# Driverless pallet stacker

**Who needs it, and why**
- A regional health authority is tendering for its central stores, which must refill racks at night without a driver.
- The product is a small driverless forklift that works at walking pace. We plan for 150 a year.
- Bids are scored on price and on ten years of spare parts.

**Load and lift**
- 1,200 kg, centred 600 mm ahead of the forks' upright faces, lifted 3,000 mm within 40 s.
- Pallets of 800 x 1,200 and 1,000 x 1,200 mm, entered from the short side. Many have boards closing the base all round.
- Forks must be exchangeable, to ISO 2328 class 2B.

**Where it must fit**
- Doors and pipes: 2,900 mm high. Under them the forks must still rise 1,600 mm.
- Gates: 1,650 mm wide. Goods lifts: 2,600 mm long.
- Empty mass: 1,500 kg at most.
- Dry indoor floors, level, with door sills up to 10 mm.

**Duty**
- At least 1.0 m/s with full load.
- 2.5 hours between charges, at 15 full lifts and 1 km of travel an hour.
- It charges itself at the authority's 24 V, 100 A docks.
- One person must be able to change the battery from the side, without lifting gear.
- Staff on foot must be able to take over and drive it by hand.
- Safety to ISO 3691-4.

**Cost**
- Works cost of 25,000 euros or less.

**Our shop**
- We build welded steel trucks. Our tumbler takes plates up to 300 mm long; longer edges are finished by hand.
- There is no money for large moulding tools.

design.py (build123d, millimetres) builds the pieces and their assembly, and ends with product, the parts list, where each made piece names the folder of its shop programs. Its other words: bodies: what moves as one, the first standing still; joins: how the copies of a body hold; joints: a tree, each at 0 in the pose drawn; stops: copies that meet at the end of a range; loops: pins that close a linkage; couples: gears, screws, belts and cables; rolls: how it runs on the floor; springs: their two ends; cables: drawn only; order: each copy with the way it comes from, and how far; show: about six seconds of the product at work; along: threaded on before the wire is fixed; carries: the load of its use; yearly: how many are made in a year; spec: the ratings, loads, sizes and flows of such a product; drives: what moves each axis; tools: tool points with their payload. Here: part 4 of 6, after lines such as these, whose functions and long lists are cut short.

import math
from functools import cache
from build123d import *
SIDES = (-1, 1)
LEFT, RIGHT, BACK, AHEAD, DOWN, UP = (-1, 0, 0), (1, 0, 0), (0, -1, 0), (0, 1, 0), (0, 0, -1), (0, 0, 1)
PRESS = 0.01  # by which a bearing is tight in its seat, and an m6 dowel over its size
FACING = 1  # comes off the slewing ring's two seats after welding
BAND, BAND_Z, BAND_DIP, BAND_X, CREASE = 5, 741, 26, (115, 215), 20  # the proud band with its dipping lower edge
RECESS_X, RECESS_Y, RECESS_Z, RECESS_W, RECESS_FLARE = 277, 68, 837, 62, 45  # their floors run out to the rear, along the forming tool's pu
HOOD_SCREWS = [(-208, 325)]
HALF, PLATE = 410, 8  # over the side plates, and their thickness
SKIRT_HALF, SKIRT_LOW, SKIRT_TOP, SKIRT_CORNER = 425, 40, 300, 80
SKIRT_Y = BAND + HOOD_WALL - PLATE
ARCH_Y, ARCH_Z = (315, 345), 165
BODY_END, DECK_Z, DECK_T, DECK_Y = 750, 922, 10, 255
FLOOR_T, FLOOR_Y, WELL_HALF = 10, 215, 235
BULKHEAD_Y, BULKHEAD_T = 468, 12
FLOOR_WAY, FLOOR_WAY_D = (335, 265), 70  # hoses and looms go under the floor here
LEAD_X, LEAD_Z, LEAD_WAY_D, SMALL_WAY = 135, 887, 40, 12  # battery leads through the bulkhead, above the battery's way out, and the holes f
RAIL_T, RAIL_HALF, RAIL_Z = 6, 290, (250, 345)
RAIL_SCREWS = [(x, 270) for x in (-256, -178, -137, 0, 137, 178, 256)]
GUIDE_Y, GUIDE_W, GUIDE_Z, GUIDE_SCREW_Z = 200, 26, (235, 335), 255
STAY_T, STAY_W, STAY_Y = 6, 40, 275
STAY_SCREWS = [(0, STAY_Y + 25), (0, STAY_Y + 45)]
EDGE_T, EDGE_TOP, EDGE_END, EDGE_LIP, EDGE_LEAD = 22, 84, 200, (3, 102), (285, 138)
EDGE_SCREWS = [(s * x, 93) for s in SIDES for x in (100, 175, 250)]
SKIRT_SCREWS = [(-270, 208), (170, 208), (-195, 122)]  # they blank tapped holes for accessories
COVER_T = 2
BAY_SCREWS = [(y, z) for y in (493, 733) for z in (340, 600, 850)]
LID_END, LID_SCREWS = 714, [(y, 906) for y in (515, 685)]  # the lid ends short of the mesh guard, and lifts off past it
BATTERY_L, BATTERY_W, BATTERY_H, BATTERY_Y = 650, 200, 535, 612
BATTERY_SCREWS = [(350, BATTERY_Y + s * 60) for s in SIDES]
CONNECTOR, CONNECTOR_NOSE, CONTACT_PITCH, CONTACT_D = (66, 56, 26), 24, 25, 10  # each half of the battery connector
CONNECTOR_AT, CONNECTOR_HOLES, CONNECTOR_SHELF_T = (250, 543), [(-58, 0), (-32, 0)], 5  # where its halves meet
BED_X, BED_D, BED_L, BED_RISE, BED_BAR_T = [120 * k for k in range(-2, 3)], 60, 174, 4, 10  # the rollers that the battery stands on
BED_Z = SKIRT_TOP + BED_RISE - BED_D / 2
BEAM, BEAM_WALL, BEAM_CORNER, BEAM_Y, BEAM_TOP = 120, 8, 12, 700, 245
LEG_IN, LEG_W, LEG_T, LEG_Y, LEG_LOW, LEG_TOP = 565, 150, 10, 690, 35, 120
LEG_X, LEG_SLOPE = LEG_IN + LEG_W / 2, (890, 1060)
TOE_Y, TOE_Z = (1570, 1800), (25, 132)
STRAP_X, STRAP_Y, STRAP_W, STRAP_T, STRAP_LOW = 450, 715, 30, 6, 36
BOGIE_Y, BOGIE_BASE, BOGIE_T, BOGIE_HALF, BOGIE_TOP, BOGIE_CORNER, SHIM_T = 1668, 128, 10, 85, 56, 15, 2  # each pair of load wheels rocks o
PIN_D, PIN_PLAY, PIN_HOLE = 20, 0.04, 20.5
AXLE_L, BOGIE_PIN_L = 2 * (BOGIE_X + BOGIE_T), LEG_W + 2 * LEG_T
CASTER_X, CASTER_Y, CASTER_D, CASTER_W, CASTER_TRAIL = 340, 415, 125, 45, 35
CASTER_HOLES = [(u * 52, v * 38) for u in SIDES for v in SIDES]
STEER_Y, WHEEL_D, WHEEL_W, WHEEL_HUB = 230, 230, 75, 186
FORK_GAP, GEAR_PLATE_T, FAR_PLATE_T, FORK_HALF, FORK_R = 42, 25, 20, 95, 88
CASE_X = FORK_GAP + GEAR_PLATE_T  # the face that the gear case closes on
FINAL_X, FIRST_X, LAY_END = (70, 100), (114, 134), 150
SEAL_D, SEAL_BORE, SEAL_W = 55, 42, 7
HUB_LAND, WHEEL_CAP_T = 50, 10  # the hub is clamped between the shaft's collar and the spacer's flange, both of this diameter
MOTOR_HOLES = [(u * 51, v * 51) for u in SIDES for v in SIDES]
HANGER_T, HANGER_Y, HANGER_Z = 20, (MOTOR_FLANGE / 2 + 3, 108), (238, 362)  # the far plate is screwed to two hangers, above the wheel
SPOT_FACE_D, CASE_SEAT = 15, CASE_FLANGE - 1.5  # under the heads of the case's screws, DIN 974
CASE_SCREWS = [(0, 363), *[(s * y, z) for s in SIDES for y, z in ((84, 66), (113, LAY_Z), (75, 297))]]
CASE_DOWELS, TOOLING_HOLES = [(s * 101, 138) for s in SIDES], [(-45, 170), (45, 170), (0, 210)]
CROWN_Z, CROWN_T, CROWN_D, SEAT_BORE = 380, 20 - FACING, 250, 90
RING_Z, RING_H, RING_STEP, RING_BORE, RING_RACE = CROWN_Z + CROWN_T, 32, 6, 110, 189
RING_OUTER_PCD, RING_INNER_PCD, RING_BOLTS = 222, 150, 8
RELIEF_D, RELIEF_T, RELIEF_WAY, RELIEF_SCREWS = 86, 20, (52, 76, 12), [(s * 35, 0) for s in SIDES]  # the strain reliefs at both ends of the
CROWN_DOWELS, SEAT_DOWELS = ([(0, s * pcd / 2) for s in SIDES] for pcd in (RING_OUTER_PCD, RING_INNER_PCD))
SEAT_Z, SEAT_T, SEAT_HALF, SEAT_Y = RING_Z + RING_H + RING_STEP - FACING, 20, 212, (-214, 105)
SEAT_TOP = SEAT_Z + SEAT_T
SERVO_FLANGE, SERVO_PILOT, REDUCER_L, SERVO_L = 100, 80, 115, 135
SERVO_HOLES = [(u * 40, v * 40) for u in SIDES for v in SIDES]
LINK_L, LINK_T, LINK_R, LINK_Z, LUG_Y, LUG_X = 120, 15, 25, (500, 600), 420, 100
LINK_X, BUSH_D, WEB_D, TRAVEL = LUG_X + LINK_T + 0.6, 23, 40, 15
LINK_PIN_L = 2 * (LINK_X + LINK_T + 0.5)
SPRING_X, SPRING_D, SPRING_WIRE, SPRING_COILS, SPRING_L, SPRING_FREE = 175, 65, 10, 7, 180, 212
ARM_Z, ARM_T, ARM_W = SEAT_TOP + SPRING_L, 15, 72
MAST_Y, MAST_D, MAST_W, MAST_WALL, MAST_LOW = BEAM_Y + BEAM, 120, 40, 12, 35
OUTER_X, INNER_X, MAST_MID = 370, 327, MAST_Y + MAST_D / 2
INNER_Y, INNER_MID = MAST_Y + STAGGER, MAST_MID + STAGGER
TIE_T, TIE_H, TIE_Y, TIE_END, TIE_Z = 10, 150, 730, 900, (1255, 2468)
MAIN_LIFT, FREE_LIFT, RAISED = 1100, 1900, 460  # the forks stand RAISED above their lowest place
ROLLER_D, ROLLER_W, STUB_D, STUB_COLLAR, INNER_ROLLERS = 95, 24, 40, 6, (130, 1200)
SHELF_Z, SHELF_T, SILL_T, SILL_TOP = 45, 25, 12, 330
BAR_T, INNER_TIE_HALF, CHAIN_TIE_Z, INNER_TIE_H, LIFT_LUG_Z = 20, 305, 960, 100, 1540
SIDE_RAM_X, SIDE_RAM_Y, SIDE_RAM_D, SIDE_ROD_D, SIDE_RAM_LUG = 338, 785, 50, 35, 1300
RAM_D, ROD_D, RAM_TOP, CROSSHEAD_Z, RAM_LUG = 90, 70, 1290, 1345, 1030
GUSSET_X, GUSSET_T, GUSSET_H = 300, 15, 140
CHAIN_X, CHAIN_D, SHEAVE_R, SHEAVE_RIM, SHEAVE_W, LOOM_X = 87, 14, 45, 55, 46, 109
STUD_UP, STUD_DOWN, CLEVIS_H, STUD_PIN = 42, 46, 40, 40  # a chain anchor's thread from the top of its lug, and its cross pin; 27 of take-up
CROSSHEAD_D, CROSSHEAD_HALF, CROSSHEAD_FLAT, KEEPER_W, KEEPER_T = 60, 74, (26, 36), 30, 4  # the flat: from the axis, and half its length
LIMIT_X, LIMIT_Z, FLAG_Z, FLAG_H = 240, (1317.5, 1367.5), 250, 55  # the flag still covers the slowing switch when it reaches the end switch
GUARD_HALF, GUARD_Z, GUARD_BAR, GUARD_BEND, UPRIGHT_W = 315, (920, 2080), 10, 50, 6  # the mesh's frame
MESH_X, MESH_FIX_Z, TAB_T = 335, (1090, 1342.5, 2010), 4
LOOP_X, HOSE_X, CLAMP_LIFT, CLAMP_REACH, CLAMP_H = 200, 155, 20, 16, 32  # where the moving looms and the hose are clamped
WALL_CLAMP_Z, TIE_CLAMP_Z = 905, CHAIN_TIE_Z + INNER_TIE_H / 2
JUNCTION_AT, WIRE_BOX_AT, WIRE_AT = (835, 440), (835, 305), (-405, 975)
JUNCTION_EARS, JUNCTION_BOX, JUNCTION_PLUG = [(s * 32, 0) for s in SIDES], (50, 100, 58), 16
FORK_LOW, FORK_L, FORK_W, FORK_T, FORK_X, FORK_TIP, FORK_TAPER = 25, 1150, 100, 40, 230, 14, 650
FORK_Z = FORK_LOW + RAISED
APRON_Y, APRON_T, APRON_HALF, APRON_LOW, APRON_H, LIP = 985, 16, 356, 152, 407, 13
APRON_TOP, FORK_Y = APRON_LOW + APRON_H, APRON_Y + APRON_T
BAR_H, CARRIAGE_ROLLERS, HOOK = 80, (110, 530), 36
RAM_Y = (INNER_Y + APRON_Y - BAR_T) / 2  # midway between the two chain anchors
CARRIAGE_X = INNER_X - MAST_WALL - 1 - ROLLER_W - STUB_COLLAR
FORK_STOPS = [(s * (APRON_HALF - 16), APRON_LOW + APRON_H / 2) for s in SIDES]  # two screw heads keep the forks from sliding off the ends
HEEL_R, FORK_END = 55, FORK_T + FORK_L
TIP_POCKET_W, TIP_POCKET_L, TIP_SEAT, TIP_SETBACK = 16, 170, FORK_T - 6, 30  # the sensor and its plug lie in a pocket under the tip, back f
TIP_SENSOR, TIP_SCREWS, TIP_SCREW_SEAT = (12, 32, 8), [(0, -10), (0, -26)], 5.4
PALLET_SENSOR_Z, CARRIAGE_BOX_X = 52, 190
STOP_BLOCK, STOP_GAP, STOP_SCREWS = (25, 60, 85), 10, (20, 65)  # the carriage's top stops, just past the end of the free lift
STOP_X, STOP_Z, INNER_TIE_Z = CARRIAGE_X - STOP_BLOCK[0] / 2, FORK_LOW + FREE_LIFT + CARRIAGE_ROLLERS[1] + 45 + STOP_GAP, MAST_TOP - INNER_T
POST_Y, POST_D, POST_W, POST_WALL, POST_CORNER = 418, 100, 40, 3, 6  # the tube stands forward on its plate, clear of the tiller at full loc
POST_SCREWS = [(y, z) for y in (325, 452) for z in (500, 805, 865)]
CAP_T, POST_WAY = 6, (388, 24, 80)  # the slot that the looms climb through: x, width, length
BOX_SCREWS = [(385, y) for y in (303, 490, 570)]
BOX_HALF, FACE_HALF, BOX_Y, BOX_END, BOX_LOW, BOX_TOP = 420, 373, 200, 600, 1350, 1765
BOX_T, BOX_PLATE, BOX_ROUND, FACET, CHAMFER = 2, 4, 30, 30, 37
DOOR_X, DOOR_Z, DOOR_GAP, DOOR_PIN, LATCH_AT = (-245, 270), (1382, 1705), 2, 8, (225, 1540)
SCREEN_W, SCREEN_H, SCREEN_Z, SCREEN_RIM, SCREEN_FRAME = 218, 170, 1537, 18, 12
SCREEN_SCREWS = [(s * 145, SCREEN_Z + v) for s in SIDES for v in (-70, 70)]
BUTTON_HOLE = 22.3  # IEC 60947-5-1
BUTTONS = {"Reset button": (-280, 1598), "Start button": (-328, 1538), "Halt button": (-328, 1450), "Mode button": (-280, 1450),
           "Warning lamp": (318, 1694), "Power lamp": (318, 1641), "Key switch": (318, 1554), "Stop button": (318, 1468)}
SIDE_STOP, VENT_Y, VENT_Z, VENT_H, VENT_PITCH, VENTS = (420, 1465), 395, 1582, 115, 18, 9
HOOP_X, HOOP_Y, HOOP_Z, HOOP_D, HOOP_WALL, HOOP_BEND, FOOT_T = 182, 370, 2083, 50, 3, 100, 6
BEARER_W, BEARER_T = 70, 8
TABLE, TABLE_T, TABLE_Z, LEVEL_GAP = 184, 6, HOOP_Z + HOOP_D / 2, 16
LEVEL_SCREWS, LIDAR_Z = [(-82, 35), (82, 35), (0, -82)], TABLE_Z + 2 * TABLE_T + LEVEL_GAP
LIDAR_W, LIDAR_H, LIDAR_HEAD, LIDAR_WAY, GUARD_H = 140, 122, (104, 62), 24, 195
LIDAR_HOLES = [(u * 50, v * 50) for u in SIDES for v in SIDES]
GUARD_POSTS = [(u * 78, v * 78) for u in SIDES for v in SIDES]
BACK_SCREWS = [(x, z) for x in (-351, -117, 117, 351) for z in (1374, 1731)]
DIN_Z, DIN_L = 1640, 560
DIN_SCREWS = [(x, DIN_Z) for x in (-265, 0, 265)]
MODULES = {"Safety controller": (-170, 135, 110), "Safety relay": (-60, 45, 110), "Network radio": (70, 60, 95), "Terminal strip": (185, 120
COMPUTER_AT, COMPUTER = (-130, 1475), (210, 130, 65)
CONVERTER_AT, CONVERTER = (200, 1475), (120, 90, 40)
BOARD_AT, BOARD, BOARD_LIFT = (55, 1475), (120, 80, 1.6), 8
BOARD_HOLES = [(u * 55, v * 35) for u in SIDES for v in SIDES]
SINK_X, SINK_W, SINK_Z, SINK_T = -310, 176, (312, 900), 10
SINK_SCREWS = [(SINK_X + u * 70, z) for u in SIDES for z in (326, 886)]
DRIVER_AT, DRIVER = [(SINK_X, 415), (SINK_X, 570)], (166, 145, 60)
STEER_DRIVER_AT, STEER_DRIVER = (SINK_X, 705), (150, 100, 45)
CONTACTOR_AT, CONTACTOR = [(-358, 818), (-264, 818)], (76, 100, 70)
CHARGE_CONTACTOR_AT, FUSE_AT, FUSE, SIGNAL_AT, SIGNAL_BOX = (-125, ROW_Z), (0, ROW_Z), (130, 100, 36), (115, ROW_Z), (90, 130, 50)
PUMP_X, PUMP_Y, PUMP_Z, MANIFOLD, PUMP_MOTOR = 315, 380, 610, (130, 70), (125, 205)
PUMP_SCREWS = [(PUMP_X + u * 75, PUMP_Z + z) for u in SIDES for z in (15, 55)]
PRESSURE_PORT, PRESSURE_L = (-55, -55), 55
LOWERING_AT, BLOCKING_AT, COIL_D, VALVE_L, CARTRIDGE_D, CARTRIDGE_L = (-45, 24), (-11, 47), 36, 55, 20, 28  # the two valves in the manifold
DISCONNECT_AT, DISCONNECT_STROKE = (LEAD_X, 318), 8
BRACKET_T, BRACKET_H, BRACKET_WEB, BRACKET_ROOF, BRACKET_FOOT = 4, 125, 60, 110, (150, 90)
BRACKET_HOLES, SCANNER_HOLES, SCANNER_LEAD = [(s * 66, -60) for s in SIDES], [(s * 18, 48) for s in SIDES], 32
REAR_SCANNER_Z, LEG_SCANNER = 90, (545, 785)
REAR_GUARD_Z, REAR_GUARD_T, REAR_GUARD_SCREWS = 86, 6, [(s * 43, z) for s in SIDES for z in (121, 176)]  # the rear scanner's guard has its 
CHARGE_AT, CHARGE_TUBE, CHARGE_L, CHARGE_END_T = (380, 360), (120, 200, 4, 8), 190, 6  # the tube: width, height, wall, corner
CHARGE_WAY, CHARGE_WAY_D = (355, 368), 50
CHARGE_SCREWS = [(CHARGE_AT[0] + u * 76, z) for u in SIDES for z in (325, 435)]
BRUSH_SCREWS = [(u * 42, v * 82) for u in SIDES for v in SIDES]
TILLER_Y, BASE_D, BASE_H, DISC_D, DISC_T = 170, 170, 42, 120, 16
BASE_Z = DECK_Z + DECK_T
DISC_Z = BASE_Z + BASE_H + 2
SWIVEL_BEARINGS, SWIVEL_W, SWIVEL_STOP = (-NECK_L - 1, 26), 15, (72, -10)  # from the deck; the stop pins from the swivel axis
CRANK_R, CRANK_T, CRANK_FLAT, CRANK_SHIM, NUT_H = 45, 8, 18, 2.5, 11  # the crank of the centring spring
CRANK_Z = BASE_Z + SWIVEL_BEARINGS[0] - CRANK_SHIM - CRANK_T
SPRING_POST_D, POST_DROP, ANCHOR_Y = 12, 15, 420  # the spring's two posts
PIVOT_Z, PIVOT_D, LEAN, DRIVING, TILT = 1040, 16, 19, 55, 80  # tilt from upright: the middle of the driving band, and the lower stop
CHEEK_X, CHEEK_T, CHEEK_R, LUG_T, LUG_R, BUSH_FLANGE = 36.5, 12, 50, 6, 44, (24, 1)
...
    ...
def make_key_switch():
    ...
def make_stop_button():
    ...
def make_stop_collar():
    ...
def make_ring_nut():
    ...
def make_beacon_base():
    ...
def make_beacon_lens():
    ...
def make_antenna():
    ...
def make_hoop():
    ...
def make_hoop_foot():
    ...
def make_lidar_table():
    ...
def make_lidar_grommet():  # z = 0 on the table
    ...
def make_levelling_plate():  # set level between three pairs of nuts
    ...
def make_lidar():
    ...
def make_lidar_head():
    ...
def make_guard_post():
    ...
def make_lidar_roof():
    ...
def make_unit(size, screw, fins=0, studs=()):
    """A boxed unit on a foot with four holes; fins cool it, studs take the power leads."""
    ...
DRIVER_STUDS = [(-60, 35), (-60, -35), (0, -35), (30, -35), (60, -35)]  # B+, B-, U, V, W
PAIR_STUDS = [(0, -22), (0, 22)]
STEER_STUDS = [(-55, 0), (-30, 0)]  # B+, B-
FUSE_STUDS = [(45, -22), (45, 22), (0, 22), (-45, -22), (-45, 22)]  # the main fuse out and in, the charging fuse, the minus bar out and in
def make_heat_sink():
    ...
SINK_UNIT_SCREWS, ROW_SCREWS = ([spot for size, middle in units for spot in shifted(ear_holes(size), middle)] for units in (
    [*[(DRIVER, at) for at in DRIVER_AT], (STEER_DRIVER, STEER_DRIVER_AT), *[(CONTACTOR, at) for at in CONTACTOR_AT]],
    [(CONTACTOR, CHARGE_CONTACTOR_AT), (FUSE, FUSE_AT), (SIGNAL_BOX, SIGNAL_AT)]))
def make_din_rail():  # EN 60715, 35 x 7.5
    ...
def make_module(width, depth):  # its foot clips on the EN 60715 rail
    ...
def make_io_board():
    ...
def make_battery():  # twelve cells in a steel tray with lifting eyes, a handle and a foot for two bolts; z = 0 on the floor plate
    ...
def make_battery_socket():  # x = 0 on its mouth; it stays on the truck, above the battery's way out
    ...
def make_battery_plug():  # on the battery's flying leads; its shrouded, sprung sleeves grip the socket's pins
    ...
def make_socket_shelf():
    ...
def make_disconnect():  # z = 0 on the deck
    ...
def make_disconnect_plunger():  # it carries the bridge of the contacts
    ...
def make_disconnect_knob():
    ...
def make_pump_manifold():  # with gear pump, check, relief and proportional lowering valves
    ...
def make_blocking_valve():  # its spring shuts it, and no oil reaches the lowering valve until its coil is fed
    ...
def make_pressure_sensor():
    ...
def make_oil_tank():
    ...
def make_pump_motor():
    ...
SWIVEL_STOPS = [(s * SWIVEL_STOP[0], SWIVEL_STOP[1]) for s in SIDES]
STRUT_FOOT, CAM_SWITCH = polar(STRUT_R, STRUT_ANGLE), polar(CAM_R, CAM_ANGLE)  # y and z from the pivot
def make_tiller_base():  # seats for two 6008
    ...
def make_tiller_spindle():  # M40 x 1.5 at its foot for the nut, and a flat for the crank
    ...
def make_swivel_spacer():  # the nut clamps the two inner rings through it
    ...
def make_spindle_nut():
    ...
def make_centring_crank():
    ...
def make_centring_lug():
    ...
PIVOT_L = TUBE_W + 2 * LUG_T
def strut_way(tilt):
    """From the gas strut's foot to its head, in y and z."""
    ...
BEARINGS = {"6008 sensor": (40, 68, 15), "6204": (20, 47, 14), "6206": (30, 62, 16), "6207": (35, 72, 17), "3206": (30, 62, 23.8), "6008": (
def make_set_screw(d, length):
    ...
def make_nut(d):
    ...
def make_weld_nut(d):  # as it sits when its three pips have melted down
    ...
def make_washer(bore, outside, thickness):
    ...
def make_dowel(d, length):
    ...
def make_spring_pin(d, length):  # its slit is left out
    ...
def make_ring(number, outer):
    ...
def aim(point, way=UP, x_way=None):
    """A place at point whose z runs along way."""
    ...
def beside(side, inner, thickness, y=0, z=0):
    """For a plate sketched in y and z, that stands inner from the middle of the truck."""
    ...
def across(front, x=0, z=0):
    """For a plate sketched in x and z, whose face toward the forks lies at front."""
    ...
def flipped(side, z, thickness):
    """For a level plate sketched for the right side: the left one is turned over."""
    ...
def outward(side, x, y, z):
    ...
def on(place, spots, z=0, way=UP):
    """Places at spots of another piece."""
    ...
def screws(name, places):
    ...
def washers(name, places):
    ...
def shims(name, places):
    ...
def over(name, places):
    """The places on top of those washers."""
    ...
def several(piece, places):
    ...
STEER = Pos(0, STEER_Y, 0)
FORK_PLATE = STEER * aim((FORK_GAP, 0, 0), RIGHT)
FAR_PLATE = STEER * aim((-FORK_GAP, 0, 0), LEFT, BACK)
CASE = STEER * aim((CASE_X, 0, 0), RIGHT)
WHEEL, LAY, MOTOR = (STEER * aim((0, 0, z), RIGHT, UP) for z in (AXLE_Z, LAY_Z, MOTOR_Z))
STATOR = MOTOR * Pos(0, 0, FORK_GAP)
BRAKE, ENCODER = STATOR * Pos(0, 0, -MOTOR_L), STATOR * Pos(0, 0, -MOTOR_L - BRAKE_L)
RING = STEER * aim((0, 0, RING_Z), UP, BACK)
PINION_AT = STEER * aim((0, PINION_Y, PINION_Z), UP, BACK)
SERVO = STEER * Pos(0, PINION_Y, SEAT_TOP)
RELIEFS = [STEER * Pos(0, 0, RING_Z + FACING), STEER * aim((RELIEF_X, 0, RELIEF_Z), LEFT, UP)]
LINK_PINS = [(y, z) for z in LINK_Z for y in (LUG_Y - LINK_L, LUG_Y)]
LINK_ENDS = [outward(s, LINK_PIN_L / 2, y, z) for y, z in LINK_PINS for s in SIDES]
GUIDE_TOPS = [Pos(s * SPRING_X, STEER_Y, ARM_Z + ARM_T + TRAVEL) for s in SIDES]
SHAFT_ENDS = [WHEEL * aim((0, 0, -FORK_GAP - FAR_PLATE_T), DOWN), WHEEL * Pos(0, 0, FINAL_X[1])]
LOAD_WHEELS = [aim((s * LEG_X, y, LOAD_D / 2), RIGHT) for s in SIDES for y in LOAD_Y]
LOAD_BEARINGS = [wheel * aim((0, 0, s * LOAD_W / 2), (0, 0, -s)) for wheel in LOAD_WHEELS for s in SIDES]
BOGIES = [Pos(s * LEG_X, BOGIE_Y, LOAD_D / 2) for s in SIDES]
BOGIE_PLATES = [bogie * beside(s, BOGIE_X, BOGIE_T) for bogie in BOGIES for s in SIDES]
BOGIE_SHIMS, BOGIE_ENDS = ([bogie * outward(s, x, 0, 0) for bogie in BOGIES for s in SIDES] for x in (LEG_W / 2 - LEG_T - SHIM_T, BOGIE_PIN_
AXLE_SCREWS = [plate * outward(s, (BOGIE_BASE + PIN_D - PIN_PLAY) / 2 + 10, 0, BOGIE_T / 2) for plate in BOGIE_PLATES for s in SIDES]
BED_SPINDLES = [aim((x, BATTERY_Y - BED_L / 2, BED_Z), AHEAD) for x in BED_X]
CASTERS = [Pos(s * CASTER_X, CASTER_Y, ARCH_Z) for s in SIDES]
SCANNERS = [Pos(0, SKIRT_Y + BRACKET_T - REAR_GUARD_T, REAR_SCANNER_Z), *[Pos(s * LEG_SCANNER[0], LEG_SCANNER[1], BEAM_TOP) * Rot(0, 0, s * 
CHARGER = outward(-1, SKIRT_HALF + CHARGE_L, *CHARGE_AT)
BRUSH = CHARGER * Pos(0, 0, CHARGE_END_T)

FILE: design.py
HOOD_FIXINGS = [recess_floor(s).location for s in SIDES] + on(across(BAND), HOOD_SCREWS)

CARRIAGE = Pos(0, 0, FORK_Z)
LIFTED_Z = CROSSHEAD_Z + RAISED / 2
CROSSHEAD_AT = aim((0, RAM_Y, LIFTED_Z), RIGHT, UP)
SHEAVE_BEARINGS = [outward(s, SHEAVE_IN + 4, RAM_Y, LIFTED_Z) for s in SIDES]
CROSSHEAD_ENDS = [place * Pos(0, 0, BEARINGS["3206"][2]) for place in SHEAVE_BEARINGS]
STUBS = [outward(s, x, y, z) for x, y, heights in ((INNER_X, MAST_MID, INNER_ROLLERS), (CARRIAGE_X, INNER_MID, [FORK_Z + z for z in CARRIAGE_ROLLERS])) for z in heights for s in SIDES]
ROLLERS = [stub * Pos(0, 0, STUB_COLLAR) for stub in STUBS]
SIDE_RAMS = [Pos(s * SIDE_RAM_X, SIDE_RAM_Y, BEAM_TOP) for s in SIDES]
PLUNGER_TOPS = [Pos(s * SIDE_RAM_X, SIDE_RAM_Y, LIFT_LUG_Z + BAR_T) for s in SIDES]
REAR_RUN, FRONT_RUN, ANCHOR_Z = RAM_Y - SHEAVE_R, RAM_Y + SHEAVE_R, (CHAIN_TIE_Z + 30, FORK_Z + APRON_LOW + LIP + 30)
ANCHORS = [Pos(s * CHAIN_X, y, z) for y, z in zip((REAR_RUN, FRONT_RUN), ANCHOR_Z) for s in SIDES]
FORKS = [aim((s * FORK_X, FORK_Y, FORK_Z), RIGHT) for s in SIDES]
TIP_SENSORS = [Pos(s * FORK_X, FORK_Y + FORK_END - TIP_SETBACK, FORK_Z + TIP_SEAT) for s in SIDES]
PALLET_SENSOR_Y, CARRIAGE_BOX_Z = FORK_Y + 24, FORK_Z + APRON_LOW + LIP + BAR_H / 2
JUNCTIONS = [*[outward(s, OUTER_X + TIE_T, *JUNCTION_AT) for s in SIDES], *[across(APRON_Y - BAR_T, s * CARRIAGE_BOX_X, CARRIAGE_BOX_Z) for s in SIDES]]
WIRE_BOX = outward(-1, OUTER_X + TIE_T, *WIRE_BOX_AT)
LOOM_CLAMPS = [aim((s * x, y, z), way, (s * turned, 0, 0)) for x, y, z, way, turned in (
    (LOOP_X, BODY_END, WALL_CLAMP_Z, AHEAD, 1), (LOOM_X, INNER_Y - BAR_T, TIE_CLAMP_Z, BACK, -1)) for s in SIDES]
HOSE_CLAMP = across(INNER_Y - BAR_T, HOSE_X, TIE_CLAMP_Z)
GUARD_TABS = [across(TIE_Y, z=z) * Rot(0, 0, a) for z in MESH_FIX_Z for a in (180, 0)]

FACE, INSIDE = across(BOX_Y), across(BOX_END)
STOPS = [across(BOX_Y, *BUTTONS["Stop button"]), *[outward(s, BOX_HALF, *SIDE_STOP) for s in SIDES]]
FITTINGS = {name: across(BOX_Y, *spot) for name, spot in BUTTONS.items() if name != "Stop button"}
ROOF = [Pos(*spot, BOX_TOP) for spot in TOP_FITTINGS]
LATCH = across(BOX_Y, *LATCH_AT)
CAM_TOP = LATCH * aim((0, 0, -BOX_T - BAR_T - BOX_PLATE), DOWN)
HINGE_AT = (DOOR_X[0] + DOOR_PIN, BOX_Y + DOOR_PIN)
HINGES = [aim((*HINGE_AT, DOOR_Z[0])), aim((*HINGE_AT, DOOR_Z[1]), DOWN, LEFT)]
LIDAR = Pos(0, HOOP_Y, LIDAR_Z)
SINK, ROW = across(BULKHEAD_Y - SINK_T), across(BULKHEAD_Y)
PUMP = Pos(PUMP_X, PUMP_Y, PUMP_Z)
SOCKET = Pos(*CONNECTOR_AT, LEAD_Z)

BASE = Pos(0, TILLER_Y, BASE_Z)
PIVOT = Pos(0, TILLER_Y, PIVOT_Z)
ARM = PIVOT * Rot(90 + LEAN, 0, 0)
SHELLS = [ARM, ARM * Rot(0, 180, 0)]
STRUT_AT = (0, TILLER_Y + STRUT_FOOT[0], PIVOT_Z + STRUT_FOOT[1])
STRUT = aim(STRUT_AT, tuple(strut_way(0).normalized()))
PIVOT_ENDS = [outward(s, PIVOT_L / 2, TILLER_Y, PIVOT_Z) for s in SIDES]
CENTRING_ENDS = [(0, y, CRANK_Z - POST_DROP) for y in (TILLER_Y + CRANK_R + SPRING_POST_D / 2, ANCHOR_Y - SPRING_POST_D / 2)]

if __name__ == "__main__":
    assembly = Compound(children=[
        Location() * make_skirt(),  # Skirt-1
        Pos(0, 0, SKIRT_TOP - FLOOR_T) * make_floor(),  # Floor-1
        *several(make_caster_seat(), [CASTERS[0] * Rot(0, 0, 180), CASTERS[1]]),  # Caster seat
        *several(make_bed_bar(), [across(BATTERY_Y - BED_L / 2), across(BATTERY_Y + BED_L / 2 + BED_BAR_T)]),  # Bed bar
        Pos(-BATTERY_L / 2, BATTERY_Y, SKIRT_TOP) * Rot(0, 0, -90) * make_battery_stop(),  # Battery stop-1
        across(BULKHEAD_Y + BULKHEAD_T) * make_bulkhead(),  # Bulkhead-1
        across(BODY_END) * make_front_wall(),  # Front wall-1
        beside(-1, HALF - PLATE, PLATE) * make_left_side(),  # Left side-1
        beside(1, HALF - PLATE, PLATE) * make_right_side(),  # Right side-1
        Pos(0, 0, DECK_Z) * make_deck(),  # Deck-1
        Pos(0, 0, DECK_Z) * make_guard_ledge(),  # Guard ledge-1
        Pos(0, 0, CRANK_Z) * make_centring_lug(),  # Centring lug-1
        RELIEFS[1] * Pos(0, 0, -STAY_T) * make_relief_bracket(),  # Relief bracket-1
        SOCKET * Pos(0, 0, -CONNECTOR[2] / 2 - CONNECTOR_SHELF_T) * make_socket_shelf(),  # Socket shelf-1
        Pos(0, BEAM_Y + BEAM / 2, BEAM_TOP - BEAM / 2) * make_cross_beam(),  # Cross beam-1
        *several(make_leg_side(), [beside(s, x, LEG_T) for s in SIDES for x in (LEG_IN, LEG_IN + LEG_W - LEG_T)]),  # Leg side
        Pos(-LEG_X, 0, 0) * make_left_leg_back(),  # Left leg back-1
        Pos(LEG_X, 0, 0) * make_leg_back(),  # Leg back-1
        *several(make_leg_sole(), [Pos(s * LEG_X, 0, LEG_LOW) for s in SIDES]),  # Leg sole
        *several(make_toe_cheek(), [beside(s, x, LEG_T) for s in SIDES for x in (LEG_IN - LEG_T, LEG_IN + LEG_W)]),  # Toe cheek
        *several(make_toe_plate(), [across(TOE_Y[1], s * LEG_X) for s in SIDES]),  # Toe plate
        *several(make_leg_strap(), [Pos(0, STRAP_Y + STRAP_W / 2, 0) * Rot(0, 0, a) for a in (180, 0)]),  # Leg strap
        *several(make_link_lug(), [beside(s, LUG_X, LINK_T) for s in SIDES]),  # Link lug
        *several(make_spring_arm(), [Pos(s * SPRING_X, 0, ARM_Z) for s in SIDES]),  # Spring arm
        *several(make_spring_gusset(), [beside(s, SPRING_X - TIE_T / 2, TIE_T) for s in SIDES]),  # Spring gusset
        *several(make_mast_channel(), [Pos(s * x, y, MAST_LOW) * Rot(0, 0, s * 90) for x, y in ((OUTER_X, MAST_MID), (INNER_X, INNER_MID)) for s in SIDES]),  # Mast channel
        *several(make_mast_stay(), [beside(s, OUTER_X, TIE_T) for s in SIDES]),  # Mast stay
        Pos(0, 0, TIE_Z[0]) * make_middle_tie(),  # Middle tie-1
        Pos(0, 0, TIE_Z[1]) * make_top_tie(),  # Top tie-1
        *several(make_mesh_clip(), [Pos(0, 0, z) * Rot(0, a, 0) for z in MESH_FIX_Z[::2] for a in (180, 0)]),  # Mesh clip

        *several(make_grommet(LEAD_WAY_D, BULKHEAD_T, 14), [across(BULKHEAD_Y + BULKHEAD_T, s * LEAD_X, LEAD_Z) for s in SIDES]),  # Lead grommet
        *several(make_grommet(FLOOR_WAY_D, FLOOR_T, FLOOR_WAY_D - 8), [Pos(s * FLOOR_WAY[0], FLOOR_WAY[1], SKIRT_TOP - FLOOR_T) for s in SIDES]),  # Floor grommet
        *several(make_post_grommet(), [Pos(s * POST_WAY[0], POST_Y, z) for z in (DECK_Z, BOX_LOW - CAP_T) for s in SIDES]),  # Post grommet
        beside(1, SKIRT_HALF - PLATE, PLATE, *EDGE_LEAD) * make_grommet(SMALL_WAY, PLATE, 6.5),  # Skirt grommet-1
        beside(-1, HALF - PLATE, PLATE, *CHARGE_WAY) * make_grommet(CHARGE_WAY_D, PLATE, CHARGE_WAY_D - 10),  # Charger grommet-1
        across(SKIRT_Y + PLATE + RAIL_T) * make_hood_rail(),  # Hood rail-1
        *several(make_hood_guide(), [beside(s, SKIRT_HALF - PLATE - RAIL_T, RAIL_T) for s in SIDES]),  # Hood guide
        *screws("Rail screw", on(across(SKIRT_Y), RAIL_SCREWS) + [outward(s, SKIRT_HALF, GUIDE_Y, GUIDE_SCREW_Z) for s in SIDES]),  # Rail screw
        Location() * make_safety_edge(),  # Safety edge-1
        *screws("Edge screw", on(across(SKIRT_Y - EDGE_LIP[0]), EDGE_SCREWS)),  # Edge screw
        *screws("Skirt screw", on(across(SKIRT_Y), SKIRT_SCREWS)),  # Skirt screw
        *several(make_hood_stay(), [Pos(s * RECESS_X, 0, 0) for s in SIDES]),  # Hood stay
        *screws("Stay screw", [spot for s in SIDES for spot in on(Pos(s * RECESS_X, 0, BASE_Z), STAY_SCREWS)]),  # Stay screw
        Location() * make_hood(),  # Hood-1
        *washers("Hood washer", HOOD_FIXINGS),  # Hood washer
        *screws("Hood screw", over("Hood washer", HOOD_FIXINGS)),  # Hood screw
        *several(make_bay_door(), [beside(s, HALF, COVER_T) for s in SIDES]),  # Bay door
        Location() * make_battery_lid(),  # Battery lid-1
        *screws("Cover screw", [outward(s, HALF + COVER_T, y, z) for spots in (BAY_SCREWS, LID_SCREWS) for s in SIDES for y, z in spots]),  # Cover screw
        across(TIE_Y) * make_guard_bow(),  # Guard bow-1
        aim((0, TIE_Y - GUARD_BAR / 2, GUARD_Z[0] + GUARD_BAR / 2), RIGHT) * make_guard_rail(),  # Guard rail-1
        Pos(0, TIE_Y - GUARD_BAR / 2, GUARD_Z[0] + GUARD_BAR) * make_guard_upright(),  # Guard upright-1
        *several(make_guard_tab(), GUARD_TABS),  # Guard tab
        across(TIE_Y - GUARD_BAR) * make_mesh_guard(),  # Mesh guard-1
        *screws("Mesh screw", [tab * Pos(MESH_X, 0, TAB_T) for tab in GUARD_TABS]),  # Mesh screw
        Pos(0, SKIRT_Y, 0) * make_scanner_guard(),  # Scanner guard-1
        *screws("Guard screw", on(across(SKIRT_Y - REAR_GUARD_T), REAR_GUARD_SCREWS)),  # Guard screw
        *several(make_scanner_bracket(), SCANNERS[1:]),  # Scanner bracket
        *several(make_scanner(), SCANNERS),  # Scanner
        *screws("Scanner screw", [aim((x, SKIRT_Y, REAR_SCANNER_Z + z), AHEAD) for x, z in SCANNER_HOLES]),  # Scanner screw
        *screws("Leg scanner screw", [place * aim((x, 0, z), AHEAD) for place in SCANNERS[1:] for x, z in SCANNER_HOLES]),  # Leg scanner screw
        *screws("Bracket screw", [spot for place in SCANNERS[1:] for spot in on(place, BRACKET_HOLES, BRACKET_T)]),  # Bracket screw
        beside(-1, HALF, SKIRT_HALF - HALF) * make_charger_foot(),  # Charger foot-1
        outward(-1, SKIRT_HALF, *CHARGE_AT) * make_charger_arm(),  # Charger arm-1
        CHARGER * make_charger_end(),  # Charger end-1
        *screws("Charger screw", [outward(-1, SKIRT_HALF, y, z) for y, z in CHARGE_SCREWS]),  # Charger screw
        BRUSH * make_brush_plate(),  # Brush plate-1
        *several(make_charging_contact(), on(BRUSH, [(0, s * 35) for s in SIDES], 14)),  # Charging contact
        *screws("Brush screw", on(BRUSH, BRUSH_SCREWS, 14)),  # Brush screw

        *several(make_load_wheel(), LOAD_WHEELS),  # Load wheel
        *several(make_load_tyre(), LOAD_WHEELS),  # Load tyre
        *several(make_ring("6204", True), LOAD_BEARINGS + [LAY * Pos(0, 0, x - 14) for x in (CASE_X, LAY_END)]),  # Outer ring 6204
        *several(make_ring("6204", False), LOAD_BEARINGS + [LAY * Pos(0, 0, x - 14) for x in (CASE_X, LAY_END)]),  # Inner ring 6204
        *shims("Axle shim", [place * aim((0, 0, 0), DOWN) for place in LOAD_BEARINGS] + BOGIE_SHIMS),  # Axle shim
        *several(make_load_axle(), [place * Pos(0, 0, -AXLE_L / 2) for place in LOAD_WHEELS]),  # Load axle
        *several(make_bogie_plate(), BOGIE_PLATES),  # Bogie plate
        *several(make_bush(PIN_D, BUSH_D, BOGIE_T), BOGIE_PLATES),  # Bogie bush
        *several(make_set_screw(5, 10), AXLE_SCREWS),  # Axle screw
        *several(make_bogie_pin(), [bogie * aim((-BOGIE_PIN_L / 2, 0, 0), RIGHT) for bogie in BOGIES]),  # Bogie pin
        *washers("Pin washer", BOGIE_ENDS + LINK_ENDS + PLUNGER_TOPS),  # Pin washer
        *screws("Pin screw", over("Pin washer", BOGIE_ENDS + LINK_ENDS)),  # Pin screw
        *several(make_caster_plate(), CASTERS),  # Caster plate
        *several(make_caster_fork(), CASTERS),  # Caster fork
        *several(make_caster_wheel(), [place * aim((0, CASTER_TRAIL, CASTER_D / 2 - ARCH_Z), RIGHT) for place in CASTERS]),  # Caster wheel
        *screws("Caster bolt", [spot for place in CASTERS for spot in on(place, CASTER_HOLES, -8, DOWN)]),  # Caster bolt

        STEER * Pos(0, 0, CROWN_Z) * make_crown_plate(),  # Crown plate-1
        FORK_PLATE * make_gear_plate(),  # Gear plate-1
        *several(make_plate_hanger(), [FAR_PLATE * Rot(0, 180, 0), FAR_PLATE * Pos(0, 0, -HANGER_T)]),  # Plate hanger
        FAR_PLATE * make_far_plate(),  # Far plate-1
        *several(make_dowel(10, 32), on(FAR_PLATE, FAR_DOWELS, -16)),  # Far dowel
        *screws("Far screw", on(FAR_PLATE, FAR_SCREWS, FAR_PLATE_T)),  # Far screw
        WHEEL * make_wheel_hub(),  # Wheel hub-1
        WHEEL * make_drive_tyre(),  # Drive tyre-1
        WHEEL * make_wheel_shaft(),  # Wheel shaft-1
        *several(make_key(*WHEEL_KEY), [WHEEL, WHEEL * Rot(0, 0, 180)]),  # Wheel key
        WHEEL * aim((0, 0, -WHEEL_W / 2), DOWN) * make_wheel_spacer(),  # Wheel spacer-1
        WHEEL * Pos(0, 0, FORK_GAP + 0.5) * make_washer(SEAL_BORE, SEAL_D, SEAL_W),  # Shaft seal-1
        WHEEL * Pos(0, 0, -FORK_GAP - FAR_PLATE_T) * make_ring("6206", True),  # Outer ring 6206-1
        WHEEL * Pos(0, 0, -FORK_GAP - FAR_PLATE_T) * make_ring("6206", False),  # Inner ring 6206-1
        WHEEL * Pos(0, 0, CASE_X - 17) * make_ring("6207", True),  # Outer ring 6207-1
        WHEEL * Pos(0, 0, CASE_X - 17) * make_ring("6207", False),  # Inner ring 6207-1
        *several(make_key(*FINAL_KEY), [WHEEL, WHEEL * Rot(0, 0, 180)]),  # Final key
        WHEEL * make_final_gear(),  # Final gear-1
        SHAFT_ENDS[0] * make_wheel_cap(),  # Wheel cap-1
        *screws("Wheel bolt", [SHAFT_ENDS[0] * Pos(0, 0, WHEEL_CAP_T)]),  # Wheel bolt
        *washers("Bearing washer", CROSSHEAD_ENDS),  # Bearing washer
        *washers("Shaft washer", SHAFT_ENDS[1:] + GUIDE_TOPS),  # Shaft washer
        *screws("Shaft bolt", over("Shaft washer", SHAFT_ENDS[1:] + GUIDE_TOPS) + over("Bearing washer", CROSSHEAD_ENDS)),  # Shaft bolt
        LAY * make_lay_shaft(),  # Lay shaft-1
        LAY * make_key(*LAY_KEY),  # Lay key-1
        LAY * Pos(0, 0, FIRST_X[0]) * make_first_gear(),  # First gear-1
        LAY * Pos(0, 0, FORK_GAP) * make_sealing_cap(),  # Sealing cap-1
        CASE * make_gear_case(),  # Gear case-1
        *several(make_dowel(8, 24), on(CASE, CASE_DOWELS, -14)),  # Case dowel
        *screws("Case screw", on(CASE, CASE_SCREWS, CASE_SEAT)),  # Case screw
        STATOR * make_traction_stator(),  # Traction stator-1
        STATOR * make_traction_rotor(),  # Traction rotor-1
        BRAKE * make_traction_brake(),  # Traction brake-1
        ENCODER * make_traction_encoder(),  # Traction encoder-1
        *screws("Motor screw", on(STATOR, MOTOR_HOLES, -12, DOWN)),  # Motor screw
        *several(make_strain_relief(), RELIEFS),  # Strain relief
        *screws("Relief screw", [spot for place in RELIEFS for spot in on(place, RELIEF_SCREWS, RELIEF_T)]),  # Relief screw
        RING * make_toothed_ring(),  # Toothed ring-1
        RING * make_fixed_ring(),  # Fixed ring-1
        *several(make_dowel(8, 24), on(STEER, CROWN_DOWELS, RING_Z + 11, DOWN) + on(STEER, SEAT_DOWELS, SEAT_Z + FACING - 11)),  # Ring dowel
        *screws("Ring screw", on(RING, bolt_circle(RING_OUTER_PCD, RING_BOLTS), RING_H - 12)),  # Ring screw
        STEER * Pos(0, 0, SEAT_Z) * make_drive_seat(),  # Drive seat-1
        *several(make_seat_cheek(), [beside(s, LUG_X, LINK_T) for s in SIDES]),  # Seat cheek
        *screws("Seat screw", on(STEER, bolt_circle(RING_INNER_PCD, RING_BOLTS), SEAT_TOP)),  # Seat screw
        SERVO * make_steering_reducer(),  # Steering reducer-1
        SERVO * Pos(0, 0, REDUCER_L) * make_steering_servo(),  # Steering servo-1
        PINION_AT * make_steering_shaft(),  # Steering shaft-1
        PINION_AT * make_key(*PINION_KEY),  # Pinion key-1
        PINION_AT * make_steering_pinion(),  # Steering pinion-1
        *washers("Small washer", [PINION_AT * aim((0, 0, 0), DOWN)] + PIVOT_ENDS),  # Small washer
        *screws("Pinion screw", over("Small washer", [PINION_AT * aim((0, 0, 0), DOWN)])),  # Pinion screw
        *screws("Servo screw", on(SERVO, SERVO_HOLES, 12)),  # Servo screw
        *several(make_proximity_switch(), [STEER * Pos(*HOME_AT, RING_Z + 2), *[across(MAST_Y - 32, LIMIT_X, z) for z in LIMIT_Z],
                                           PIVOT * aim((CHEEK_X + CHEEK_T, *CAM_SWITCH), LEFT)]),  # Proximity switch
        *several(make_nut(12), [STEER * aim((*HOME_AT, SEAT_Z), DOWN), *[aim((LIMIT_X, TIE_Y + TIE_T, z), AHEAD) for z in LIMIT_Z], PIVOT * aim((CHEEK_X, *CAM_SWITCH), LEFT),
                                aim((0, FORK_Y, FORK_Z + PALLET_SENSOR_Z), AHEAD)]),  # Switch nut

        *several(make_link_plate(), [beside(s, LINK_X, LINK_T, LUG_Y - LINK_L / 2, z) for z in LINK_Z for s in SIDES]),  # Link plate
        *several(make_link_web(), [aim((0, LUG_Y - LINK_L / 2, z), RIGHT) for z in LINK_Z]),  # Link web
        *several(make_bush(PIN_D, BUSH_D, LINK_T), [beside(s, LINK_X, LINK_T, y, z) for y, z in LINK_PINS for s in SIDES]),  # Link bush
        *several(make_link_pin(), [aim((-LINK_PIN_L / 2, y, z), RIGHT) for y, z in LINK_PINS]),  # Link pin
        *several(make_spring_guide(), [Pos(s * SPRING_X, STEER_Y, SEAT_TOP) for s in SIDES]),  # Spring guide
        *screws("Guide screw", [aim((s * SPRING_X, STEER_Y, SEAT_Z), DOWN) for s in SIDES]),  # Guide screw
        *several(make_wheel_spring(), [Pos(s * SPRING_X, STEER_Y, SEAT_TOP) for s in SIDES]),  # Wheel spring

        *several(make_side_ram(), SIDE_RAMS),  # Side ram
        *several(make_side_plunger(), SIDE_RAMS),  # Side plunger
        *screws("Ram screw", [across(TIE_Y, s * (SIDE_RAM_X - 10), SIDE_RAM_LUG) for s in SIDES]),  # Ram screw
        *screws("Plunger screw", over("Pin washer", PLUNGER_TOPS)),  # Plunger screw
        Pos(0, INNER_MID, SHELF_Z) * make_ram_shelf(),  # Ram shelf-1
        across(INNER_Y + 2 + SILL_T) * make_inner_sill(),  # Inner sill-1
        aim((LIMIT_X - BAR_T / 2, MAST_Y + 2 - 32, FLAG_Z), RIGHT) * make_limit_flag(),  # Limit flag-1
        across(INNER_Y, z=CHAIN_TIE_Z) * make_chain_tie(),  # Chain tie-1
        across(INNER_Y, z=INNER_TIE_Z) * make_inner_tie(),  # Inner tie-1
        *several(make_carriage_stop(), [Pos(s * STOP_X, INNER_Y + STOP_BLOCK[1] / 2, STOP_Z) for s in SIDES]),  # Carriage stop
        *screws("Stop screw", on(across(INNER_Y - BAR_T), STOP_FIXINGS)),  # Stop screw
        Pos(0, 0, LIFT_LUG_Z) * make_lift_lug(),  # Lift lug-1
        *several(make_lug_gusset(), [beside(s, GUSSET_X, GUSSET_T) for s in SIDES]),  # Lug gusset
        *several(make_anchor_lug(), [*[Pos(s * CHAIN_X, INNER_Y, ANCHOR_Z[0] - BAR_T) for s in SIDES],
                                     *[Pos(s * CHAIN_X, APRON_Y - BAR_T, ANCHOR_Z[1] - BAR_T) * Rot(0, 0, 180) for s in SIDES]]),  # Anchor lug
        *several(make_roller_stub(), STUBS),  # Roller stub
        *several(make_roller_hub(), ROLLERS),  # Roller hub
        *several(make_mast_roller(), ROLLERS),  # Mast roller
        Pos(0, RAM_Y, RAM_Z) * make_free_lift_ram(),  # Free lift ram-1
        Pos(0, RAM_Y, RAM_Z + RAISED / 2) * make_free_lift_plunger(),  # Free lift plunger-1
        *screws("Lug screw", [across(INNER_Y - BAR_T, 0, RAM_LUG)]),  # Lug screw
        CROSSHEAD_AT * make_crosshead(),  # Crosshead-1
        Pos(0, RAM_Y, LIFTED_Z) * make_chain_keeper(),  # Chain keeper-1
        *screws("Crosshead screw", [Pos(0, RAM_Y, LIFTED_Z + CROSSHEAD_FLAT[0] + KEEPER_T)]),  # Crosshead screw
        *several(make_sheave(), [outward(s, SHEAVE_IN, RAM_Y, LIFTED_Z) for s in SIDES]),  # Sheave
        *several(make_ring("3206", True), SHEAVE_BEARINGS),  # Outer ring 3206
        *several(make_ring("3206", False), SHEAVE_BEARINGS),  # Inner ring 3206
        *several(make_sheave_clip(), CROSSHEAD_ENDS),  # Sheave clip
        *several(make_chain_anchor(), ANCHORS),  # Chain anchor
        *several(make_nut(16), [place * spot for spot in (Location(), aim((0, 0, -BAR_T), DOWN)) for place in ANCHORS]),  # Anchor nut
        *several(make_spring_pin(4, 28), [place * aim((-14, 0, -STUD_PIN), RIGHT) for place in ANCHORS]),  # Anchor pin
        *several(make_clamp(8), LOOM_CLAMPS),  # Loom clamp
        HOSE_CLAMP * make_clamp(16),  # Hose clamp-1
        *screws("Clamp screw", [place * Pos(CLAMP_REACH, 0, CLAMP_H) for place in LOOM_CLAMPS + [HOSE_CLAMP]]),  # Clamp screw
        *several(make_junction_box(), JUNCTIONS),  # Junction box
        WIRE_BOX * make_wire_encoder(),  # Wire encoder-1
        *screws("Junction screw", [spot for place in JUNCTIONS + [WIRE_BOX] for spot in on(place, JUNCTION_EARS, 4)]),  # Junction screw
        *several(make_carriage_side(), [beside(s, CARRIAGE_X - BAR_T, BAR_T, z=FORK_Z) for s in SIDES]),  # Carriage side
        *several(make_carriage_bar(), [across(APRON_Y, z=FORK_Z + z) for z in (APRON_LOW + LIP, APRON_TOP - LIP - BAR_H)]),  # Carriage bar
        across(FORK_Y, z=FORK_Z) * make_apron(),  # Apron-1
        CARRIAGE * Pos(0, 0, APRON_TOP - LIP - BAR_H / 2) * make_wire_tab(),  # Wire tab-1
        *several(make_fork(), FORKS),  # Fork
        *several(make_lock_pin(), [Pos(s * FORK_X, FORK_Y - APRON_T / 2, FORK_Z + APRON_TOP + HOOK) for s in SIDES]),  # Lock pin
        *screws("Fork stop", on(across(FORK_Y, z=FORK_Z), FORK_STOPS, way=DOWN)),  # Fork stop
        *several(make_tip_sensor(), TIP_SENSORS),  # Tip sensor
        *screws("Tip screw", [spot for place in TIP_SENSORS for spot in on(place, TIP_SCREWS, -TIP_SCREW_SEAT, DOWN)]),  # Tip screw
        across(FORK_Y, z=FORK_Z) * make_sensor_tab(),  # Sensor tab-1
        across(PALLET_SENSOR_Y, z=FORK_Z + PALLET_SENSOR_Z) * make_proximity_switch(),  # Pallet sensor-1

        *several(make_post_plate(), [beside(s, HALF, PLATE) for s in SIDES]),  # Post plate
        *several(make_post_tube(), [Pos(s * (HALF - POST_W / 2), POST_Y, BASE_Z) for s in SIDES]),  # Post tube
        *several(make_post_cap(), [flipped(s, BOX_LOW - CAP_T, CAP_T) for s in SIDES]),  # Post cap
        *screws("Post screw", [outward(s, HALF + PLATE, y, z) for s in SIDES for y, z in POST_SCREWS]),  # Post screw
        Location() * make_box_shell(),  # Box shell-1
        aim((-BOX_HALF, 0, 0), RIGHT) * make_left_box_end(),  # Left box end-1
        aim((BOX_HALF, 0, 0), RIGHT) * make_right_box_end(),  # Right box end-1
        Pos(0, 0, BOX_LOW) * make_box_floor(),  # Box floor-1
        *several(make_weld_nut(6), [Pos(s * x, y, BOX_LOW + BOX_PLATE) for s in SIDES for x, y in BOX_SCREWS]),  # Floor nut
        *several(make_roof_bearer(), [Pos(s * HOOP_X, 0, BOX_TOP - BOX_T - BEARER_T) for s in SIDES]),  # Roof bearer
        INSIDE * make_box_frame(),  # Box frame-1
        *screws("Box screw", [aim((s * x, y, BOX_LOW - CAP_T), DOWN) for s in SIDES for x, y in BOX_SCREWS]),  # Box screw
        across(BOX_Y + BOX_T) * make_door(),  # Door-1
        across(BOX_Y + BOX_T + BAR_T) * make_door_stop(),  # Door stop-1
        *several(make_hinge_pin(), HINGES),  # Hinge pin
        *several(make_hinge_leaf(), HINGES),  # Hinge leaf
        FACE * make_bezel(),  # Bezel-1
        FACE * Pos(0, SCREEN_Z, 0) * make_screen_case(),  # Screen case-1
        FACE * Pos(0, SCREEN_Z, 0) * make_screen_glass(),  # Screen glass-1
        *screws("Screen screw", on(FACE, SCREEN_SCREWS, -BOX_T - 3, DOWN)),  # Screen screw
        LATCH * make_latch_body(),  # Latch body-1
        LATCH * make_latch_handle(),  # Latch handle-1
        CAM_TOP * Pos(0, 0, -BOX_PLATE) * make_latch_cam(),  # Latch cam-1
        CAM_TOP * make_washer(5.3, 10, 1),  # Cam washer-1
        *screws("Cam screw", [CAM_TOP * Pos(0, 0, 1)]),  # Cam screw
        FITTINGS["Reset button"] * make_button(),  # Reset button-1
        FITTINGS["Start button"] * make_button(),  # Start button-1
        FITTINGS["Halt button"] * make_button(),  # Halt button-1
        FITTINGS["Mode button"] * make_button(),  # Mode button-1
        FITTINGS["Warning lamp"] * make_warning_lamp(),  # Warning lamp-1
        FITTINGS["Power lamp"] * make_button(),  # Power lamp-1
        FITTINGS["Key switch"] * make_key_switch(),  # Key switch-1
        *several(make_stop_collar(), STOPS),  # Stop collar
        *several(make_stop_button(), [place * Pos(0, 0, 1.5) for place in STOPS]),  # Stop button
        ROOF[0] * make_beacon_base(),  # Beacon base-1
        ROOF[0] * make_beacon_lens(),  # Beacon lens-1
        *several(make_antenna(), ROOF[1:]),  # Antenna
        *several(make_ring_nut(), [*[place * aim((0, 0, -BOX_T), DOWN) for place in [*FITTINGS.values(), *STOPS, *ROOF, LATCH]], Pos(*DISCONNECT_AT, BASE_Z)]),  # Ring nut
        across(BOX_END + BOX_PLATE) * make_back_panel(),  # Back panel-1
        *screws("Panel screw", on(INSIDE, BACK_SCREWS, -BOX_PLATE, DOWN)),  # Panel screw
        across(BOX_END, 0, DIN_Z) * make_din_rail(),  # Din rail-1
        *screws("Din screw", on(INSIDE, DIN_SCREWS, 1)),  # Din screw
        across(BOX_END, MODULES["Safety controller"][0], DIN_Z) * make_module(*MODULES["Safety controller"][1:]),  # Safety controller-1
        across(BOX_END, MODULES["Safety relay"][0], DIN_Z) * make_module(*MODULES["Safety relay"][1:]),  # Safety relay-1
        across(BOX_END, MODULES["Network radio"][0], DIN_Z) * make_module(*MODULES["Network radio"][1:]),  # Network radio-1
        across(BOX_END, MODULES["Terminal strip"][0], DIN_Z) * make_module(*MODULES["Terminal strip"][1:]),  # Terminal strip-1
        across(BOX_END, *COMPUTER_AT) * make_unit(COMPUTER, 4, fins=16),  # Computer-1
        across(BOX_END, *CONVERTER_AT) * make_unit(CONVERTER, 4, fins=9),  # Converter-1
        *screws("Unit screw", on(INSIDE, shifted(ear_holes(COMPUTER), COMPUTER_AT) + shifted(ear_holes(CONVERTER), CONVERTER_AT), 4)),  # Unit screw
        *several(make_washer(3, 4.2, BOX_PLATE + BOARD_LIFT), on(INSIDE, shifted(BOARD_HOLES, BOARD_AT), -BOX_PLATE)),  # Board standoff
        across(BOX_END - BOARD_LIFT, *BOARD_AT) * make_io_board(),  # IO board-1
        *screws("Board screw", on(INSIDE, shifted(BOARD_HOLES, BOARD_AT), BOARD_LIFT + BOARD[2])),  # Board screw
        Pos(0, HOOP_Y, 0) * make_hoop(),  # Hoop-1
        *several(make_hoop_foot(), [Pos(s * HOOP_X, HOOP_Y, BOX_TOP) for s in SIDES]),  # Hoop foot
        *screws("Hoop screw", on(Location(), HOOP_SCREWS, BOX_TOP + FOOT_T)),  # Hoop screw
        *several(make_grommet(BUTTON_HOLE, BEARER_T + BOX_T + FOOT_T, 9), [Pos(s * HOOP_X, HOOP_Y, BOX_TOP - BOX_T - BEARER_T) for s in SIDES]),  # Hoop grommet
        Pos(0, HOOP_Y, TABLE_Z) * make_lidar_table(),  # Lidar table-1
        Pos(0, HOOP_Y, TABLE_Z + TABLE_T) * make_lidar_grommet(),  # Lidar grommet-1
        *several(make_nut(6), on(LIDAR, LEVEL_SCREWS, -TABLE_T, DOWN) + on(LIDAR, LEVEL_SCREWS)),  # Levelling nut
        LIDAR * Pos(0, 0, -TABLE_T) * make_levelling_plate(),  # Levelling plate-1
        *screws("Levelling screw", on(Pos(0, HOOP_Y, TABLE_Z), LEVEL_SCREWS, way=DOWN)),  # Levelling screw
        LIDAR * make_lidar(),  # Lidar-1
        LIDAR * Pos(0, 0, LIDAR_H) * make_lidar_head(),  # Lidar head-1
        *several(make_guard_post(), on(LIDAR, GUARD_POSTS)),  # Guard post
        *screws("Lidar screw", on(LIDAR, LIDAR_HOLES + GUARD_POSTS, -TABLE_T, DOWN)),  # Lidar screw
        LIDAR * Pos(0, 0, GUARD_H) * make_lidar_roof(),  # Lidar roof-1
        *screws("Roof screw", on(LIDAR, GUARD_POSTS, GUARD_H + BOX_PLATE)),  # Roof screw

        across(BULKHEAD_Y) * make_heat_sink(),  # Heat sink-1
        *screws("Sink screw", on(SINK, SINK_SCREWS)),  # Sink screw
        *several(make_unit(DRIVER, 5, studs=DRIVER_STUDS), on(SINK, DRIVER_AT)),  # Motor driver
        SINK * Pos(*STEER_DRIVER_AT) * make_unit(STEER_DRIVER, 5, studs=STEER_STUDS),  # Steering driver-1
        *several(make_unit(CONTACTOR, 5, studs=PAIR_STUDS), on(SINK, CONTACTOR_AT) + on(ROW, [CHARGE_CONTACTOR_AT])),  # Contactor
        ROW * Pos(*FUSE_AT) * make_unit(FUSE, 5, studs=FUSE_STUDS),  # Fuse-1
        ROW * Pos(*SIGNAL_AT) * make_unit(SIGNAL_BOX, 5),  # Signal box-1
        *screws("Driver screw", on(SINK, SINK_UNIT_SCREWS, 4) + on(ROW, ROW_SCREWS, 4)),  # Driver screw
        PUMP * make_pump_manifold(),  # Pump manifold-1
        PUMP * make_oil_tank(),  # Oil tank-1
        PUMP * Pos(0, 0, MANIFOLD[1]) * make_pump_motor(),  # Pump motor-1
        *screws("Pump screw", on(across(BULKHEAD_Y - 12), PUMP_SCREWS)),  # Pump screw
        PUMP * Pos(*PRESSURE_PORT, MANIFOLD[1]) * make_pressure_sensor(),  # Pressure sensor-1
        PUMP * across(-MANIFOLD[0] / 2, *BLOCKING_AT) * make_blocking_valve(),  # Blocking valve-1
        *several(make_bed_spindle(), BED_SPINDLES),  # Bed spindle
        *several(make_bed_roller(), [place * Pos(0, 0, 4) for place in BED_SPINDLES]),  # Bed roller
        *screws("Bed screw", [aim((x, BATTERY_Y + s * (BED_L / 2 + BED_BAR_T), BED_Z), (0, s, 0)) for s in SIDES for x in BED_X]),  # Bed screw
        Pos(0, BATTERY_Y, SKIRT_TOP) * make_battery(),  # Battery-1
        *screws("Battery bolt", on(Location(), BATTERY_SCREWS, SKIRT_TOP + 6)),  # Battery bolt
        SOCKET * make_battery_socket(),  # Battery socket-1
        *screws("Socket screw", on(SOCKET, CONNECTOR_HOLES, CONNECTOR[2] / 2)),  # Socket screw
        SOCKET * make_battery_plug(),  # Battery plug-1
        Pos(*DISCONNECT_AT, BASE_Z) * make_disconnect(),  # Disconnect-1
        Pos(*DISCONNECT_AT, BASE_Z) * make_disconnect_plunger(),  # Disconnect plunger-1
        Pos(*DISCONNECT_AT, BASE_Z) * make_disconnect_knob(),  # Disconnect knob-1

        BASE * make_tiller_base(),  # Tiller base-1
        *screws("Base screw", on(BASE, base_screws(), BASE_H - 12)),  # Base screw
        BASE * Pos(0, 0, SWIVEL_BEARINGS[0]) * make_ring("6008 sensor", True),  # Outer ring 6008 sensor-1
        BASE * Pos(0, 0, SWIVEL_BEARINGS[0]) * make_ring("6008 sensor", False),  # Inner ring 6008 sensor-1
        BASE * Pos(0, 0, SWIVEL_BEARINGS[1]) * make_ring("6008", True),  # Outer ring 6008-1
        BASE * Pos(0, 0, SWIVEL_BEARINGS[1]) * make_ring("6008", False),  # Inner ring 6008-1
        *several(make_dowel(10 + PRESS, 32), [*on(BASE, SWIVEL_STOPS, BASE_H - 16), aim((0, TILLER_Y + DISC_D / 2 - 15, DISC_Z + DISC_T / 2), AHEAD)]),  # Stop dowel
        Pos(0, TILLER_Y, DISC_Z) * make_tiller_spindle(),  # Tiller spindle-1
        BASE * Pos(0, 0, SWIVEL_BEARINGS[0] + SWIVEL_W) * make_swivel_spacer(),  # Swivel spacer-1
        *shims("Crank shim", [Pos(0, TILLER_Y, CRANK_Z + CRANK_T)]),  # Crank shim
        Pos(0, TILLER_Y, CRANK_Z) * make_centring_crank(),  # Centring crank-1
        aim((0, TILLER_Y, CRANK_Z), DOWN) * make_spindle_nut(),  # Spindle nut-1
